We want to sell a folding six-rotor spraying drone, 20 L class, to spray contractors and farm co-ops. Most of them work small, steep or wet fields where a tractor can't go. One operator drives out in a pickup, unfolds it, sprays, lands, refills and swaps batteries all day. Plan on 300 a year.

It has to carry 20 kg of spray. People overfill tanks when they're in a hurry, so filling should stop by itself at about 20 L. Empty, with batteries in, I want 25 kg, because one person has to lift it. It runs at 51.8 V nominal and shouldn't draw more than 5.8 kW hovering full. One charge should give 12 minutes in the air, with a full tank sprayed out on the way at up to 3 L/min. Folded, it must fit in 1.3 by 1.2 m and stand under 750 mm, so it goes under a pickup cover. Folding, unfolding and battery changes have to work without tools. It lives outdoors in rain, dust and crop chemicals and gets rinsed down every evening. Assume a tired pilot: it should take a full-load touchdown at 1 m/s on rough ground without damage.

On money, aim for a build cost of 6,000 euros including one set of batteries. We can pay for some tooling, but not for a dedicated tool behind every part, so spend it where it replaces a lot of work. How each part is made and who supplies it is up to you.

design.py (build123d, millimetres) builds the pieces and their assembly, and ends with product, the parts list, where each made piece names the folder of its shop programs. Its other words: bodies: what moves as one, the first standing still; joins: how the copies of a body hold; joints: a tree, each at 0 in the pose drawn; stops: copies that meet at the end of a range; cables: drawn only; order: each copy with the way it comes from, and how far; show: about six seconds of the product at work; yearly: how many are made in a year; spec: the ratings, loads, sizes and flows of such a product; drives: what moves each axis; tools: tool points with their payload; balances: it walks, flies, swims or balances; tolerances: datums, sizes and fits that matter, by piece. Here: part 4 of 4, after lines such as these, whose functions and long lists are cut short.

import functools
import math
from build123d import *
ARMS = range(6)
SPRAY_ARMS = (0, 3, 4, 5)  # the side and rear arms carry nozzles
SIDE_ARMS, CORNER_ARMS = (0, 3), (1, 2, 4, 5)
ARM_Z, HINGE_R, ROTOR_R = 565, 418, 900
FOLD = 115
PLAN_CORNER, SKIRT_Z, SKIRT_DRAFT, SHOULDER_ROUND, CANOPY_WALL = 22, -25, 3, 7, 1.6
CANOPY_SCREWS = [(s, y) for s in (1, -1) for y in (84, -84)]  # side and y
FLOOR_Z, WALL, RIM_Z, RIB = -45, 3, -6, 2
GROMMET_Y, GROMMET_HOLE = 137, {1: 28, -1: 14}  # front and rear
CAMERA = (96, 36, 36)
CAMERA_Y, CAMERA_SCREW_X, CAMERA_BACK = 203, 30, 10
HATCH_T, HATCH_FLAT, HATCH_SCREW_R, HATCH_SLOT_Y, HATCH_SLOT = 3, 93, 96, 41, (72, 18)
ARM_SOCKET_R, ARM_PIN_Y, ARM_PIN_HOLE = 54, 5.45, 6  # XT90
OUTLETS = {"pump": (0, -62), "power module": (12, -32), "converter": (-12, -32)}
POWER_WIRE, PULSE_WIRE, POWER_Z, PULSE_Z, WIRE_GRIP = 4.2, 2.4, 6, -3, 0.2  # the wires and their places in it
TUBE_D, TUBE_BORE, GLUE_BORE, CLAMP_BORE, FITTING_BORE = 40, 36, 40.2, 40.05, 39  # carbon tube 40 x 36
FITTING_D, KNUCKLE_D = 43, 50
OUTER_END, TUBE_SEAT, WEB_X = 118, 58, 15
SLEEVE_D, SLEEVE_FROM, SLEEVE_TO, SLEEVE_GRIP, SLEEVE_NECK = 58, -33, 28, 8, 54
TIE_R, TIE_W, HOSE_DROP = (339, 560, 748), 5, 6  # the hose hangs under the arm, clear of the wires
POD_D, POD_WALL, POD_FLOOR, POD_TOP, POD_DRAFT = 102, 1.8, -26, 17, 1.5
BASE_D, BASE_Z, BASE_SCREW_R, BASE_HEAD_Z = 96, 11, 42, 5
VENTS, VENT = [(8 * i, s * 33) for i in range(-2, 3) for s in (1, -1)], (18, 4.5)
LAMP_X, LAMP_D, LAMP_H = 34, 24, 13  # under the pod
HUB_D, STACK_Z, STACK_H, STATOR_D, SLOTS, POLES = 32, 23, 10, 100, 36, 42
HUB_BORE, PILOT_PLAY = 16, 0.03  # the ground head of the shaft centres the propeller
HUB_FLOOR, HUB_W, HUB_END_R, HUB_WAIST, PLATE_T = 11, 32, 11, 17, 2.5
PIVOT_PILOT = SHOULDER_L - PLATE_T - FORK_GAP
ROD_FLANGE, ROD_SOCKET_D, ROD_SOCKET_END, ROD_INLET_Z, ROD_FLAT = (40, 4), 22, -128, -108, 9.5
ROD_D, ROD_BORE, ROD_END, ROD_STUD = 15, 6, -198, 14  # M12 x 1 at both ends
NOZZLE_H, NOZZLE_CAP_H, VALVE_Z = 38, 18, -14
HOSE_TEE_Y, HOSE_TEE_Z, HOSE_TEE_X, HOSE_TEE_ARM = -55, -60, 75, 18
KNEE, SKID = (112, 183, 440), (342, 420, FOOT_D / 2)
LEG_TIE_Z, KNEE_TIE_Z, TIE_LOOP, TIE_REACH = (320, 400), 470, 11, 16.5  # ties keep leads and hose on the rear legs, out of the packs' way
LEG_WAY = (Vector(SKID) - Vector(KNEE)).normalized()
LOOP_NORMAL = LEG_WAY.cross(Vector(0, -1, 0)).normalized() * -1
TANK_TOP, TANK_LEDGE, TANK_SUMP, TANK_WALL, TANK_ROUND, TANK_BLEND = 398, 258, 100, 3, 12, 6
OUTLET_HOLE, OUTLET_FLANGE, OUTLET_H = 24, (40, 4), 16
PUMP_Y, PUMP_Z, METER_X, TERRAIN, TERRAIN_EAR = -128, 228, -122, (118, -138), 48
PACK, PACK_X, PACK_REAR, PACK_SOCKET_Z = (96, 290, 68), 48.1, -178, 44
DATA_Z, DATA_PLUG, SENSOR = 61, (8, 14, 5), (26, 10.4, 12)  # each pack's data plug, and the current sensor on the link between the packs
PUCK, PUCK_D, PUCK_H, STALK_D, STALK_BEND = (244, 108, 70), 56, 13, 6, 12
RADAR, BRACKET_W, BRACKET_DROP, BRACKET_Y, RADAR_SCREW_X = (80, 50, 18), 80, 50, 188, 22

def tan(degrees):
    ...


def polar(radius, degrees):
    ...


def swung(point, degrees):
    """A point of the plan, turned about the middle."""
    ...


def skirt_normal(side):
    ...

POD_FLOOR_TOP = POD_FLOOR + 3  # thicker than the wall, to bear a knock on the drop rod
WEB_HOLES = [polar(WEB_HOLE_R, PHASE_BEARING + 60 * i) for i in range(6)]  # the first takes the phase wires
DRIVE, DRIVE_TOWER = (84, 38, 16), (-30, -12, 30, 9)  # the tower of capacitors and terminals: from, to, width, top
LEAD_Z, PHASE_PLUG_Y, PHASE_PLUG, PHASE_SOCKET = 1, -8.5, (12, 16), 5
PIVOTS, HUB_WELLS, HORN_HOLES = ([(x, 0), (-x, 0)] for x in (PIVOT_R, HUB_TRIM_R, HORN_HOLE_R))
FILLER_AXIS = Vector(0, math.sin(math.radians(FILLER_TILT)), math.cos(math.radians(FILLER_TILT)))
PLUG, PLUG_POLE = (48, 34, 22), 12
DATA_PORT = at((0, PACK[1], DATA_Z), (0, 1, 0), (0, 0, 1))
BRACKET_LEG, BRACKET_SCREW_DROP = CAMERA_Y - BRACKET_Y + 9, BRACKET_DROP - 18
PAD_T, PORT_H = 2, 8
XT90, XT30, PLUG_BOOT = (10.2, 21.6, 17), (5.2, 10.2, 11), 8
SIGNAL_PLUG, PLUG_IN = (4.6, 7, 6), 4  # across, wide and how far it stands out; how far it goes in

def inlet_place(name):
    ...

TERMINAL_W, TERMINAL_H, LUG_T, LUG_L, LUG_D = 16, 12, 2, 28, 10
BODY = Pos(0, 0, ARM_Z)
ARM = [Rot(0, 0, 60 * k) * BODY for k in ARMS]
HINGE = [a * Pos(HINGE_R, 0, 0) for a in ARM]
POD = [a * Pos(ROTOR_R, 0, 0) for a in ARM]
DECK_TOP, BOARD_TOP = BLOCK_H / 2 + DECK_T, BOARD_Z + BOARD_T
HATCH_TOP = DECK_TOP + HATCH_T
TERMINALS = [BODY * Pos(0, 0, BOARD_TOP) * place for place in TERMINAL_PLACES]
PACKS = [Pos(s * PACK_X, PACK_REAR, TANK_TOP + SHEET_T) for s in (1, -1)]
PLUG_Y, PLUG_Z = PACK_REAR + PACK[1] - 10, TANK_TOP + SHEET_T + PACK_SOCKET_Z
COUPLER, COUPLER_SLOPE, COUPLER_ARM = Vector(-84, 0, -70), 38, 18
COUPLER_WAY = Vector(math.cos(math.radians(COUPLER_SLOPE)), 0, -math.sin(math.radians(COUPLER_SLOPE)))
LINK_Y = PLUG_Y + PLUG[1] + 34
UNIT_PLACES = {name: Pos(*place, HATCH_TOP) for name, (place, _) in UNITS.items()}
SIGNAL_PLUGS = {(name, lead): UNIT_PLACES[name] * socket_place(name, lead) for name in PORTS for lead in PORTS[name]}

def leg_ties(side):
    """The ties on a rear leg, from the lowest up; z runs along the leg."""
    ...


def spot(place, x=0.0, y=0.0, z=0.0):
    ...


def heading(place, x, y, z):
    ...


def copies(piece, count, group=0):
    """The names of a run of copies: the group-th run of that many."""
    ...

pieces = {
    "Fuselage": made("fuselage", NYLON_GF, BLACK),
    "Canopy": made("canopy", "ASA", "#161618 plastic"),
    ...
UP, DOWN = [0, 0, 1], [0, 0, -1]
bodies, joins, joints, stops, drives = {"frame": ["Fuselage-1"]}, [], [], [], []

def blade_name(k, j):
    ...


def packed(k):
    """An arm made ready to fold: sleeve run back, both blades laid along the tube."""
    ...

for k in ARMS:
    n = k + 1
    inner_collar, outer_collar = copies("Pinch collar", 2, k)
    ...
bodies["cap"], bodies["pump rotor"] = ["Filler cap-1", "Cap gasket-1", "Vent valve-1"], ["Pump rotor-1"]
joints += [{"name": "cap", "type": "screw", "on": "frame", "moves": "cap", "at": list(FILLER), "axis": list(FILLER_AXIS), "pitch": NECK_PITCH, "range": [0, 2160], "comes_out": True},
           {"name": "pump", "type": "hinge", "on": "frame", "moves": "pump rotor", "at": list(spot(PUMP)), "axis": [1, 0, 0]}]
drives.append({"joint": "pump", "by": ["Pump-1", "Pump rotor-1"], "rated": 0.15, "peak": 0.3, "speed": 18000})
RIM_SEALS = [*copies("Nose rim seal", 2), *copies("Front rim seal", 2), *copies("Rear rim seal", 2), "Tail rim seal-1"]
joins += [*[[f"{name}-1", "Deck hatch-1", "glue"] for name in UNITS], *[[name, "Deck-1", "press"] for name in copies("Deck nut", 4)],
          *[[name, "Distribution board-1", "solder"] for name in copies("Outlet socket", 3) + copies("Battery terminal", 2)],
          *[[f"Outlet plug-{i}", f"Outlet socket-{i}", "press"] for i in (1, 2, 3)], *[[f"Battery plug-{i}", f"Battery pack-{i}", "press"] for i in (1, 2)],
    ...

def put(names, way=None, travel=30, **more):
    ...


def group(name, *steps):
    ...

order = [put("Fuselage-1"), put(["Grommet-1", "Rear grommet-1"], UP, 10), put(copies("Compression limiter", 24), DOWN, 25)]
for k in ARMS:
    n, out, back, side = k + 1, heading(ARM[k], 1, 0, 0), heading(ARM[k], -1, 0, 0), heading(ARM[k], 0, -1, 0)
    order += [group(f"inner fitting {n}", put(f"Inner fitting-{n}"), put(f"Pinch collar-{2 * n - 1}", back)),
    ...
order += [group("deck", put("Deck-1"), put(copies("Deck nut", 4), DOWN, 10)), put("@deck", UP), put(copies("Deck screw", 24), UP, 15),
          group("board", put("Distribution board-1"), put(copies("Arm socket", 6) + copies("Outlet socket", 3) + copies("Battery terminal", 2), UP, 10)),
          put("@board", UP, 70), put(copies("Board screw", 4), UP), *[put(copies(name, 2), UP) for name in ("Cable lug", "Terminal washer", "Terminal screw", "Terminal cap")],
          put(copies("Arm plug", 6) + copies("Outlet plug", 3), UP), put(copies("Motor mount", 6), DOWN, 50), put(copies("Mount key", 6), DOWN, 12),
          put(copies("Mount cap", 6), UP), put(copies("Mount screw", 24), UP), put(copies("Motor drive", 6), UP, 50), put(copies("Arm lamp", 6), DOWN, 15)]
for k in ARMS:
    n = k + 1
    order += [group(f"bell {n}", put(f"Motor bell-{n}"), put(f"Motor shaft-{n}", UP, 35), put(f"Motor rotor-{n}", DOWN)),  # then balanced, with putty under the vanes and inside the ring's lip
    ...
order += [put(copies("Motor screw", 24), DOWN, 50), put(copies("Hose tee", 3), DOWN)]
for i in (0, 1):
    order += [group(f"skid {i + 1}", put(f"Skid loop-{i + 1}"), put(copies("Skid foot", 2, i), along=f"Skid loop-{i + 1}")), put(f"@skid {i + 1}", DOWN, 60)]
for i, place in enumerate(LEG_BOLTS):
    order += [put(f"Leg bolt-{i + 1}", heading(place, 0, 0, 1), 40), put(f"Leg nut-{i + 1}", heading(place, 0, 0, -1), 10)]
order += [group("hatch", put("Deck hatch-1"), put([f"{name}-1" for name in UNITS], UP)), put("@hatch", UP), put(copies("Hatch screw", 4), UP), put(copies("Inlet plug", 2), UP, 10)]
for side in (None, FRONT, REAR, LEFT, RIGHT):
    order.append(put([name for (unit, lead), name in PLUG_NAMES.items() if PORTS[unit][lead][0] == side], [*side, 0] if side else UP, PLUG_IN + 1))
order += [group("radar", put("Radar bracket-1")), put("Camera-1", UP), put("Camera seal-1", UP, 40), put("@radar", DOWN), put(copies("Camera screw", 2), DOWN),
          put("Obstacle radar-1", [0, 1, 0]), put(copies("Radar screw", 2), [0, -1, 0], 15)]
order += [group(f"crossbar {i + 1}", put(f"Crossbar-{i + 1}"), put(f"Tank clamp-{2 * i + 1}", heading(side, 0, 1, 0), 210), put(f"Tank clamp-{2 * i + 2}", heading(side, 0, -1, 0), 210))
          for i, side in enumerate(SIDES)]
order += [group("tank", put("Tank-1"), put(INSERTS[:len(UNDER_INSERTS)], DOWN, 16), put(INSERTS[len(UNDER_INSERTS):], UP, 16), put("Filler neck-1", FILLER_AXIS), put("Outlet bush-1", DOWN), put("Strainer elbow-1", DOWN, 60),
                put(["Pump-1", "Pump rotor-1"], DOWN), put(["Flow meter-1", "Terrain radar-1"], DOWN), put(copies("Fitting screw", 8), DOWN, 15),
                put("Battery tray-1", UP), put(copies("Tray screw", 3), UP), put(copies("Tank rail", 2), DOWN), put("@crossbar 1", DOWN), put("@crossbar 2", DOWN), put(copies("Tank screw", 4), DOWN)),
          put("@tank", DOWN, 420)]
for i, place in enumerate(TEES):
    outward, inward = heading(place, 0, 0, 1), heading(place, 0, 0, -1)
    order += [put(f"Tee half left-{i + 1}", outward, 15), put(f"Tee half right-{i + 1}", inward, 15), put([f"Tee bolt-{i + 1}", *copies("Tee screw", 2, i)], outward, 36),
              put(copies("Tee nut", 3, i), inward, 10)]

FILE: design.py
order += [group("cap", put("Filler cap-1"), put("Cap gasket-1", -FILLER_AXIS), put("Vent valve-1", -FILLER_AXIS, 25)), put("@cap", FILLER_AXIS, 20)]
for i, k in enumerate(SPRAY_ARMS):
    order += [group(f"rod {i + 1}", put(f"Drop rod-{i + 1}"), put(f"Rod seal-{2 * i + 1}", UP, 16), put(f"Rod seal-{2 * i + 2}", DOWN, 16)),
              put(f"Rod socket-{i + 1}", DOWN), put(copies("Rod screw", 4, i), DOWN), put(f"@rod {i + 1}", DOWN), put([f"Nozzle {part}-{i + 1}" for part in ("body", "cap", "tip")], DOWN),
              put([f"Hose stud-{i + 1}", f"Hose coupler-{i + 1}"], heading(ARM[k], -1, 0, 0), 10), put([f"Fitting tie-{i + 1}", *copies("Tube tie", 2, i)], in_place="tied")]
order += [put(copies("Leg tie", 6), in_place="tied"), group("canopy", put("Canopy-1"), put(RIM_SEALS, DOWN)), put("@canopy", UP, 110),
          *[put(f"Canopy screw-{i + 1}", skirt_normal(s), 12) for i, (s, _) in enumerate(CANOPY_SCREWS)]]
for i in (1, 2):
    order += [group(f"antenna {i}", put(f"Antenna stalk-{i}"), put(f"Stalk nut-{2 * i - 1}", DOWN), put(f"Puck nut-{i}", UP), put(f"Antenna puck-{i}", UP)),
              put(f"@antenna {i}", UP, 15), put(f"Stalk nut-{2 * i}", DOWN, 15)]
for k in ARMS:  # a propeller is built from a matched pair, upside down on the shoulders of its two screws, and balanced with putty in the hub's wells
    n = k + 1
    for j, letter in enumerate("ab"):
        lower, upper = copies("Friction washer", 2, 2 * k + j)
        order.append(group(f"blade {n}{letter}", put(blade_name(k, j)), put(f"Blade bush-{2 * k + j + 1}", UP, 15), put(lower, DOWN, 5), put(upper, UP, 5)))
    order += [group(f"propeller {n}", put(f"Hub plate-{n}"), put(copies("Pivot screw", 2, k), UP), put(f"@blade {n}a", DOWN), put(f"@blade {n}b", DOWN),
                    put(copies("Wave washer", 2, k), DOWN, 12), put(f"Propeller hub-{n}", DOWN)),
              put(f"@propeller {n}", UP), put(copies("Hub screw", 4, k), UP, 40)]
order += [*[put(name, path=[[0, 0, 9.5], [0, -320, 0]]) for name in copies("Battery pack", 2)], put(copies("Battery strap", 2), in_place="tied"),
          put(copies("Battery plug", 2), [0, 1, 0], 12), put(copies("Battery data plug", 2), [0, 1, 0], 8), put("Current sensor-1", path=[[0, 0, 10], [0, 200, 0]])]


def cable(d, finish, *corners):
    """A cable or hose through corners (body, point), each rounded to a little over three diameters."""
    points = [Vector(p) for _, p in corners]
    ways = [(b - a).normalized() for a, b in zip(points, points[1:])]
    through = [[corners[0][0], list(points[0]), list(ways[0])]]
    for i, (u, v) in enumerate(zip(ways, ways[1:]), 1):
        cut = 3.2 * d * tan(u.get_angle(v) / 2)
        for p, way in ((points[i] - u * cut, u), (points[i] + v * cut, v)) if cut > 1.5 else ((points[i], (u + v).normalized()),):
            through.append([corners[i][0], list(p), list(way)])
    return {"d": d, "finish": finish, "through": [*through, [corners[-1][0], list(points[-1]), list(ways[-1])]]}


def on(body, place, *points):
    return [(body, spot(place, *p)) for p in points]


def in_body(*points):
    return on("frame", BODY, *points)


def on_frame(*points):
    return on("frame", Location(), *points)


def along_arm(k, y, z, start):
    """The lane of a wire through the folding joint. Three loose turns in the tube, from the angle start, give the 56 mm that the fold draws out."""
    coil = [(TUBE_SEAT + 20 * i, *polar(14.5, start + 90 * i)) for i in range(13)]
    return on("frame", HINGE[k], (-100, y, z), (-30, y, z)) + on(f"arm {k + 1}", HINGE[k], (30, y, z), *coil)


def port(unit, lead, out=0.0):
    """Where a lead leaves its plug on the hatch, or a point so far beyond."""
    return tuple(spot(SIGNAL_PLUGS[unit, lead], z=SIGNAL_PLUG[2] + out))


def down_slot(lead, z):
    """A lead's way from its plug on the flight controller down through the hatch."""
    x, y, _ = port("Flight controller", lead, 9)
    return in_body(port("Flight controller", lead), (x, y, PORT_Z), (x, y, z))


def up_to_hub(lead, x, y, low):
    """A thin lead's way up through the front grommet at x, y, in front of the battery's, and round the deck's edge to its plug."""
    end = port("Bus hub", lead)
    return in_body((x, y, low), (x, y, -24), (end[0], LANE_Y, 12), (end[0], LANE_Y, PORT_Z), end)


RED, DARK, GREY, HOSE = "red rubber", "black rubber", "grey rubber", "#303032 rubber"
PORT_Z, ARCH_Z, LANE_Y = HATCH_TOP + PAD_T + PORT_H, HATCH_TOP + 39, GROMMET_Y + 9
XT90_TOP, XT30_TOP = (BOARD_TOP + size[2] + PLUG_BOOT for size in (XT90, XT30))
# Supply rails. Battery, arm and phase leads and those to the power module and converter are single wires; each other lead has several cores, its return among them, and is drawn as one
#   51.8 V, 112 A in loaded hover and 420 A for seconds: two 7S packs in series; anti-spark plugs, 4 AWG leads, distribution board.
#   Pulling a plug cuts all drives, the radio disarms them, and the controller stops them if radio contact fails on the ground.
#   The packs have no cut-out, which could drop the aircraft; the fuse in each outlasts full thrust and blows only in a dead short.
#   Each pack reports its cells and temperature on a CAN lead, and a Hall ring on the link the whole current. The controller won't arm on unequal packs, and returns
#   when the weaker one has a fifth left or runs hot. The draw falls from 5.8 kW to 2.6 as the tank empties, so a flight of 12 minutes takes under 900 of the 1140 Wh.
#     each motor drive, 18.5 A in hover and 70 A for seconds: XT90 and two 12 AWG wires in the arm; pulse lead from the flight controller.
#       The three share a braided sleeve through the folding joint
#       its stator, 32 A in hover and 73 A for seconds: three 12 AWG wires with a loop of slack, and an MT60 plug
#       its lamp, 5 V 0.2 A: a lead through a vent of the pod
#     pump, 1.2 A: fused XT30 and a lead down the right rear leg; pulse lead from the flight controller
#   5 V, 3 A: power module on a fused XT30; feeds the flight controller, and through it the flow meter
#   12 V, 5 A: converter on a fused XT30; feeds the bus hub, and through it the radars, camera, antennas, radio, current sensor and the packs' data ports
cables = []
for k in ARMS:
    arm, tower = f"arm {k + 1}", DRIVE_TOWER[0]
    for y, start, finish in ((ARM_PIN_Y, 20, DARK), (-ARM_PIN_Y, 100, RED)):
        cables.append(cable(POWER_WIRE, finish, *on("frame", ARM[k], (ARM_SOCKET_R, y, XT90_TOP), (ARM_SOCKET_R, y, POWER_Z)), *along_arm(k, y, POWER_Z, start), *on(arm, POD[k], (-130, y, POWER_Z), (-75, y, POWER_Z), (tower, y, POWER_Z))))
    side = math.copysign(18, swung(port("Flight controller", f"motor {k + 1}")[:2], -60 * k)[1])
    cables.append(cable(PULSE_WIRE, GREY, *down_slot(f"motor {k + 1}", 10), *on("frame", ARM[k], (64, side, 1), (82, 0, PULSE_Z), (120, 0, PULSE_Z)), *along_arm(k, -10, 0, 180),
                        *on(arm, POD[k], (-130, -10, PULSE_Z), (-90, 0, PULSE_Z), (-75, 0, PULSE_Z), (tower, 0, PULSE_Z))))
    (x, y), loop_x = WEB_HOLES[0], 21
    for u, v in (polar(2.45, 90 + 120 * i) for i in range(3)):
        cables.append(cable(4.2, DARK, *on(arm, POD[k], (DRIVE_TOWER[1] + PHASE_PLUG[1], PHASE_PLUG_Y + u, LEAD_Z + v), (loop_x - u, PHASE_PLUG_Y + u, LEAD_Z + v),
                                           (loop_x - u, y - u, LEAD_Z + v), (x + v, y - u, LEAD_Z + v), (x + v, y - u, STACK_Z))))
    (x, y), low, high = max(VENTS), POD_FLOOR - 2.5, POD_FLOOR_TOP + 9
    cables.append(cable(2, DARK, *on(arm, POD[k], (LAMP_X, LAMP_D / 2, low), (LAMP_X, y - 10, low), (x, y, low - 4), (x, y, high), (x, DRIVE[1] / 2, high))))
for s, finish, place in zip((1, -1), (RED, DARK), TERMINALS):
    x, y, lane, lug_z = s * (PACK_X + PLUG_POLE), PLUG_Y + PLUG[1], (s * 5.2, GROMMET_Y - 3), TERMINAL_H + LUG_D / 2
    cables.append(cable(10, finish, *on_frame((x, y, PLUG_Z), (x, y + 38, PLUG_Z)), *in_body((s * 16, y + 34, -86), (*lane, -68), (*lane, -6)), *on("frame", place, (0, 56, lug_z), (0, LUG_L, lug_z))))
link_x, link_y = PACK_X - PLUG_POLE, PLUG_Y + PLUG[1]
cables.append(cable(10, DARK, *on_frame((link_x, link_y, PLUG_Z), (link_x, LINK_Y, PLUG_Z), (-link_x, LINK_Y, PLUG_Z), (-link_x, link_y, PLUG_Z))))
for i, (s, pack_place) in enumerate(zip((1, -1), PACKS)):
    start, y = spot(pack_place * DATA_PORT, z=DATA_PLUG[1]), GROMMET_Y + 4
    cables.append(cable(3, GREY, *on_frame(tuple(start), (start.X, y, start.Z)), *in_body((start.X, y, -59)), *up_to_hub(f"pack {i + 1}", s * 9, y, -59)))
cables.append(cable(2.4, GREY, *on_frame((0, LINK_Y, PLUG_Z + SENSOR[0] / 2 + 4)), *in_body((0, LINK_Y, -76)), *up_to_hub("sensor", 0, GROMMET_Y + 5, -66)))
for name, outlet, slot_x in (("Power module", "power module", 18), ("Voltage converter", "converter", -29)):
    (x, y), slot_y = OUTLETS[outlet], -HATCH_SLOT_Y - 4
    end = spot(UNIT_PLACES[name] * inlet_place(name), z=XT30[2] + PLUG_BOOT)
    for dx, finish in ((2.5, RED), (-2.5, DARK)):
        cables.append(cable(2, finish, *in_body((x + dx, y, XT30_TOP), (x + dx, y, -8), (slot_x + dx, slot_y, 6), (slot_x + dx, slot_y, ARCH_Z), (end.X + dx, end.Y, ARCH_Z), (end.X + dx, end.Y, end.Z))))
for name, lead in (("Power module", "power"), ("Bus hub", "hub"), ("Radio receiver", "radio")):
    start, end = port("Flight controller", lead), port(name, "controller")
    cables.append(cable(2.4, GREY, *in_body(start, (*start[:2], ARCH_Z), (*end[:2], ARCH_Z), end)))
for name, lead in (("Voltage converter", "converter"), ("Radio receiver", "radio")):
    start, end = port(name, "hub"), port("Bus hub", lead)
    cables.append(cable(3, DARK, *in_body(start, (start[0], end[1], PORT_Z), end)))
for i, s in enumerate((1, -1)):  # the antenna leads go in under the belly, so that the canopy lifts off free
    cables.append(cable(3, DARK, *in_body((s * (PUCK[0] - PUCK_D / 2), PUCK[1], PUCK[2] + 5), (s * 194, PUCK[1], PUCK[2] + 5), (s * 163, 40, 0), (s * 163, 40, -56), (s * 108, 114, -68), (s * 72, 152, -68)),
                        *in_body((s * 30, LANE_Y + 3, -57)), *up_to_hub(f"antenna {i + 1}", s * 4.5, LANE_Y - 0.5, -57)))
end = port("Bus hub", "camera")
cables.append(cable(3, DARK, *in_body((end[0], CAMERA_Y - CAMERA[1] / 2 - CAMERA_BACK, 0), (end[0], 158, 0), (end[0], 156, PORT_Z), end)))
RADAR_Z = SKIRT_Z - WALL - BRACKET_SCREW_DROP
cables.append(cable(3, DARK, *in_body((-RADAR[0] / 2, BRACKET_Y + 10, RADAR_Z), (-RADAR[0] / 2 - 14, BRACKET_Y + 10, RADAR_Z), (-RADAR[0] / 2 - 14, 174, RADAR_Z), (0, 166, RADAR_Z)),
                    *up_to_hub("radar", 0, LANE_Y + 1, RADAR_Z)))


def by_leg(sx, sy, z, under, inside):
    """A point beside a leg at that height: under the loop's plane, and toward the loop's middle."""
    p = Vector(KNEE) + LEG_WAY * ((z - KNEE[2]) / LEG_WAY.Z) - LOOP_NORMAL * under + LOOP_NORMAL.cross(LEG_WAY) * -inside
    return sx * p.X, sy * p.Y, p.Z


def up_leg(side, x, y, top):
    """A lane at x, y in the loops of a rear leg's ties, and on along the leg's gussets at the height top, above the way of the packs."""
    low, middle, knee = (place * Pos(TIE_REACH + x, side * y, 0) for place in leg_ties(side))
    turn = spot(knee, z=ARM_Z + top - KNEE_TIE_Z)
    return on_frame(*(tuple(p) for p in (spot(low, z=-24), spot(low), spot(middle), spot(middle, z=34), spot(knee, z=-14), turn, turn + Vector(-side * 30, 52, 0))))


pump_x, pump_y = OUTLETS["pump"]
from_pump = [[(20, PUMP_Y - 24, PUMP_Z + 5 * i), (20, PUMP_Y - 48, PUMP_Z + 10 + 5 * i), (175, PUMP_Y - 100 + 5 * i, PUMP_Z + 12 + 3 * i)] for i in (0, 1)]
from_radar = [(TERRAIN[0] + RADAR[1] / 2, TERRAIN[1] - 20, TANK_LEDGE - 10), (170, TERRAIN[1] - 20, TANK_LEDGE - 10), (182, PUMP_Y - 88, PUMP_Z + 20)]
hub_x, hub_y, _ = port("Bus hub", "terrain", 10)
for i, (d, start, lane, ending) in enumerate((
        (4, from_pump[0], (0, 2.8), in_body((1.8, -GROMMET_Y + 2.2, -68), (1.8, -GROMMET_Y + 2.2, 0), (pump_x, pump_y, 0), (pump_x, pump_y, XT30_TOP))),
        (2.4, from_pump[1], (-2.4, -1.6), in_body((-1.8, -GROMMET_Y - 2.4, -64), (-1.8, -GROMMET_Y - 2.4, 14)) + down_slot("pump", 14)[::-1]),
        (3, from_radar, (2.2, -1.8), in_body((2.2, -GROMMET_Y - 2.2, -60), (2.2, -GROMMET_Y - 2.2, -20), (3, -LANE_Y, 10), (3, -LANE_Y, PORT_Z), (hub_x - 1, -96, PORT_Z), (hub_x - 1, -20, PORT_Z),
                                             (hub_x, hub_y, PORT_Z), port("Bus hub", "terrain"))))):
    cables.append(cable(d, DARK, *on_frame(*start, by_leg(1, -1, 262, 20 - 4 * i, 16 + 6 * i)), *up_leg(1, *lane, -68 + 4 * i), *ending))
cables.append(cable(2.4, DARK, *on_frame((METER_X + 12, PUMP_Y - 12, PUMP_Z + 12), (METER_X + 18, PUMP_Y - 50, PUMP_Z + 12), (-175, PUMP_Y - 100, PUMP_Z + 16), by_leg(-1, -1, 266, 4, 18)),
                    *up_leg(-1, 3, -3, -62), *in_body((-2.6, -GROMMET_Y + 1.6, -60), (-2.6, -GROMMET_Y + 1.6, 8)), *down_slot("meter", 8)[::-1]))

# Hoses: sump to pump 12 mm; pump, flow meter and left rear leg to the tees 8 mm; under each spraying arm 6 mm. The four tips pass 3.5 L/min at 3.7 bar.
ELBOW_Z = TANK_SUMP - OUTLET_H - 19
cables += [cable(12, HOSE, *on_frame((0, -22, ELBOW_Z), (0, -54, ELBOW_Z), (-46, PUMP_Y, PUMP_Z - 60), (-46, PUMP_Y, PUMP_Z - 32))),
           cable(8, HOSE, *on_frame((-68, PUMP_Y, PUMP_Z), (METER_X + 20, PUMP_Y, PUMP_Z))),
           cable(8, HOSE, *on_frame((METER_X - 20, PUMP_Y, PUMP_Z), (-186, PUMP_Y, PUMP_Z), by_leg(-1, -1, PUMP_Z + 14, 24, 20)), *up_leg(-1, -0.6, 1.2, -68),
                 *in_body((0, -110, -67), (0, HOSE_TEE_Y - HOSE_TEE_ARM - 6, HOSE_TEE_Z), (0, HOSE_TEE_Y - HOSE_TEE_ARM + 8, HOSE_TEE_Z)))]
cables += [cable(8, HOSE, *in_body((s * (HOSE_TEE_ARM - 8), HOSE_TEE_Y, HOSE_TEE_Z), (s * (HOSE_TEE_X - HOSE_TEE_ARM + 8), HOSE_TEE_Y, HOSE_TEE_Z))) for s in (1, -1)]
for k in SPRAY_ARMS:
    arm, s = f"arm {k + 1}", 1 if k in (0, 5) else -1
    if k in SIDE_ARMS:
        start = in_body((s * (HOSE_TEE_X + HOSE_TEE_ARM - 8), HOSE_TEE_Y, HOSE_TEE_Z), (s * 112, HOSE_TEE_Y, HOSE_TEE_Z), (s * 150, 0, -54)) + on("frame", ARM[k], (200, 0, -32))
    else:
        start = in_body((s * HOSE_TEE_X, HOSE_TEE_Y - HOSE_TEE_ARM + 8, HOSE_TEE_Z), (s * HOSE_TEE_X, -84, HOSE_TEE_Z)) + on("frame", ARM[k], (170, s * 32, -54), (216, s * 32, -46), (256, 0, -30))
    (first, second, _), near, far, bight = TIE_R, -FITTING_D / 2 - HOSE_DROP, -TUBE_D / 2 - HOSE_DROP, -SLEEVE_D / 2 - 8  # the bight clears the sleeve wherever it stands
    cables += [cable(6, HOSE, *start, *on("frame", ARM[k], (first - 20, 0, near), (first + 20, 0, near), (first + 45, 0, bight)), *on(arm, ARM[k], (second - 45, 0, bight), (second - 10, 0, far)),
                     *on(arm, POD[k], (COUPLER.X + (COUPLER.Z - far) / tan(COUPLER_SLOPE), 0, far), tuple(COUPLER - COUPLER_WAY * (COUPLER_ARM - 8)))),
               cable(6, HOSE, *on(arm, POD[k], tuple(COUPLER + COUPLER_WAY * (COUPLER_ARM - 8)), (COUPLER.X + (COUPLER.Z - ROD_INLET_Z) / tan(COUPLER_SLOPE), 0, ROD_INLET_Z), (-ROD_FLAT - 8, 0, ROD_INLET_Z)))]

ROTORS = [f"rotor {k + 1}" for k in ARMS]
product = {
    "name": "Folding agricultural spraying hexacopter drone, 20 L",
    "yearly": 300,
    "pieces": pieces, "bodies": bodies, "joins": joins, "joints": joints, "stops": stops, "drives": drives, "cables": cables, "order": order,
    "balances": True,
    "tools": [{"on": "Tank-1", "at": [0, 34, 273], "payload_kg": 20}],  # the middle of 20 L of spray
    "show": [{"move": {**dict.fromkeys(ROTORS, 1440), "pump": 1800}, "seconds": 3, "steady": True},
             {"move": {name: value for k in ARMS for name, value in packed(k).items()}, "seconds": 1.5},
             {"move": {f"fold {k + 1}": FOLD for k in ARMS}, "seconds": 2}],
    "tolerances": {"Propeller hub": {"general": "ISO 2768-mK", "datums": [[0, HUB_W / 2 - 3, 0], [HUB_BORE / 2, 0, 1.5]],
                                     "features": [{"at": [0, 0, 1.5], "size": "H7"}, *({"at": [x, y, HUB_FLOOR - PIVOT_PILOT / 2], "position": 0.05} for x, y in PIVOTS)]}},
    "spec": {"grams": 25000, "volts": 51.8, "watts": 5800, "run_hours": 0.2, "use": "outdoor, wet",
             "loads": [{"on": "Motor mount-1", "newtons": 180, "way": UP, "at": list(spot(POD[0], z=BASE_Z))}],  # a rotor's full thrust
             "flows": [{"of": "water", "bar": 0, "in": [0, 0, TANK_LEDGE], "out": [0, -18, ELBOW_Z], "bore": 6},
                       {"of": "water", "bar": 5, "in": list(spot(POD[0], -ROD_FLAT - 6, 0, ROD_INLET_Z)), "out": list(spot(POD[0], z=ROD_END - NOZZLE_H)), "bore": 3}]},
}
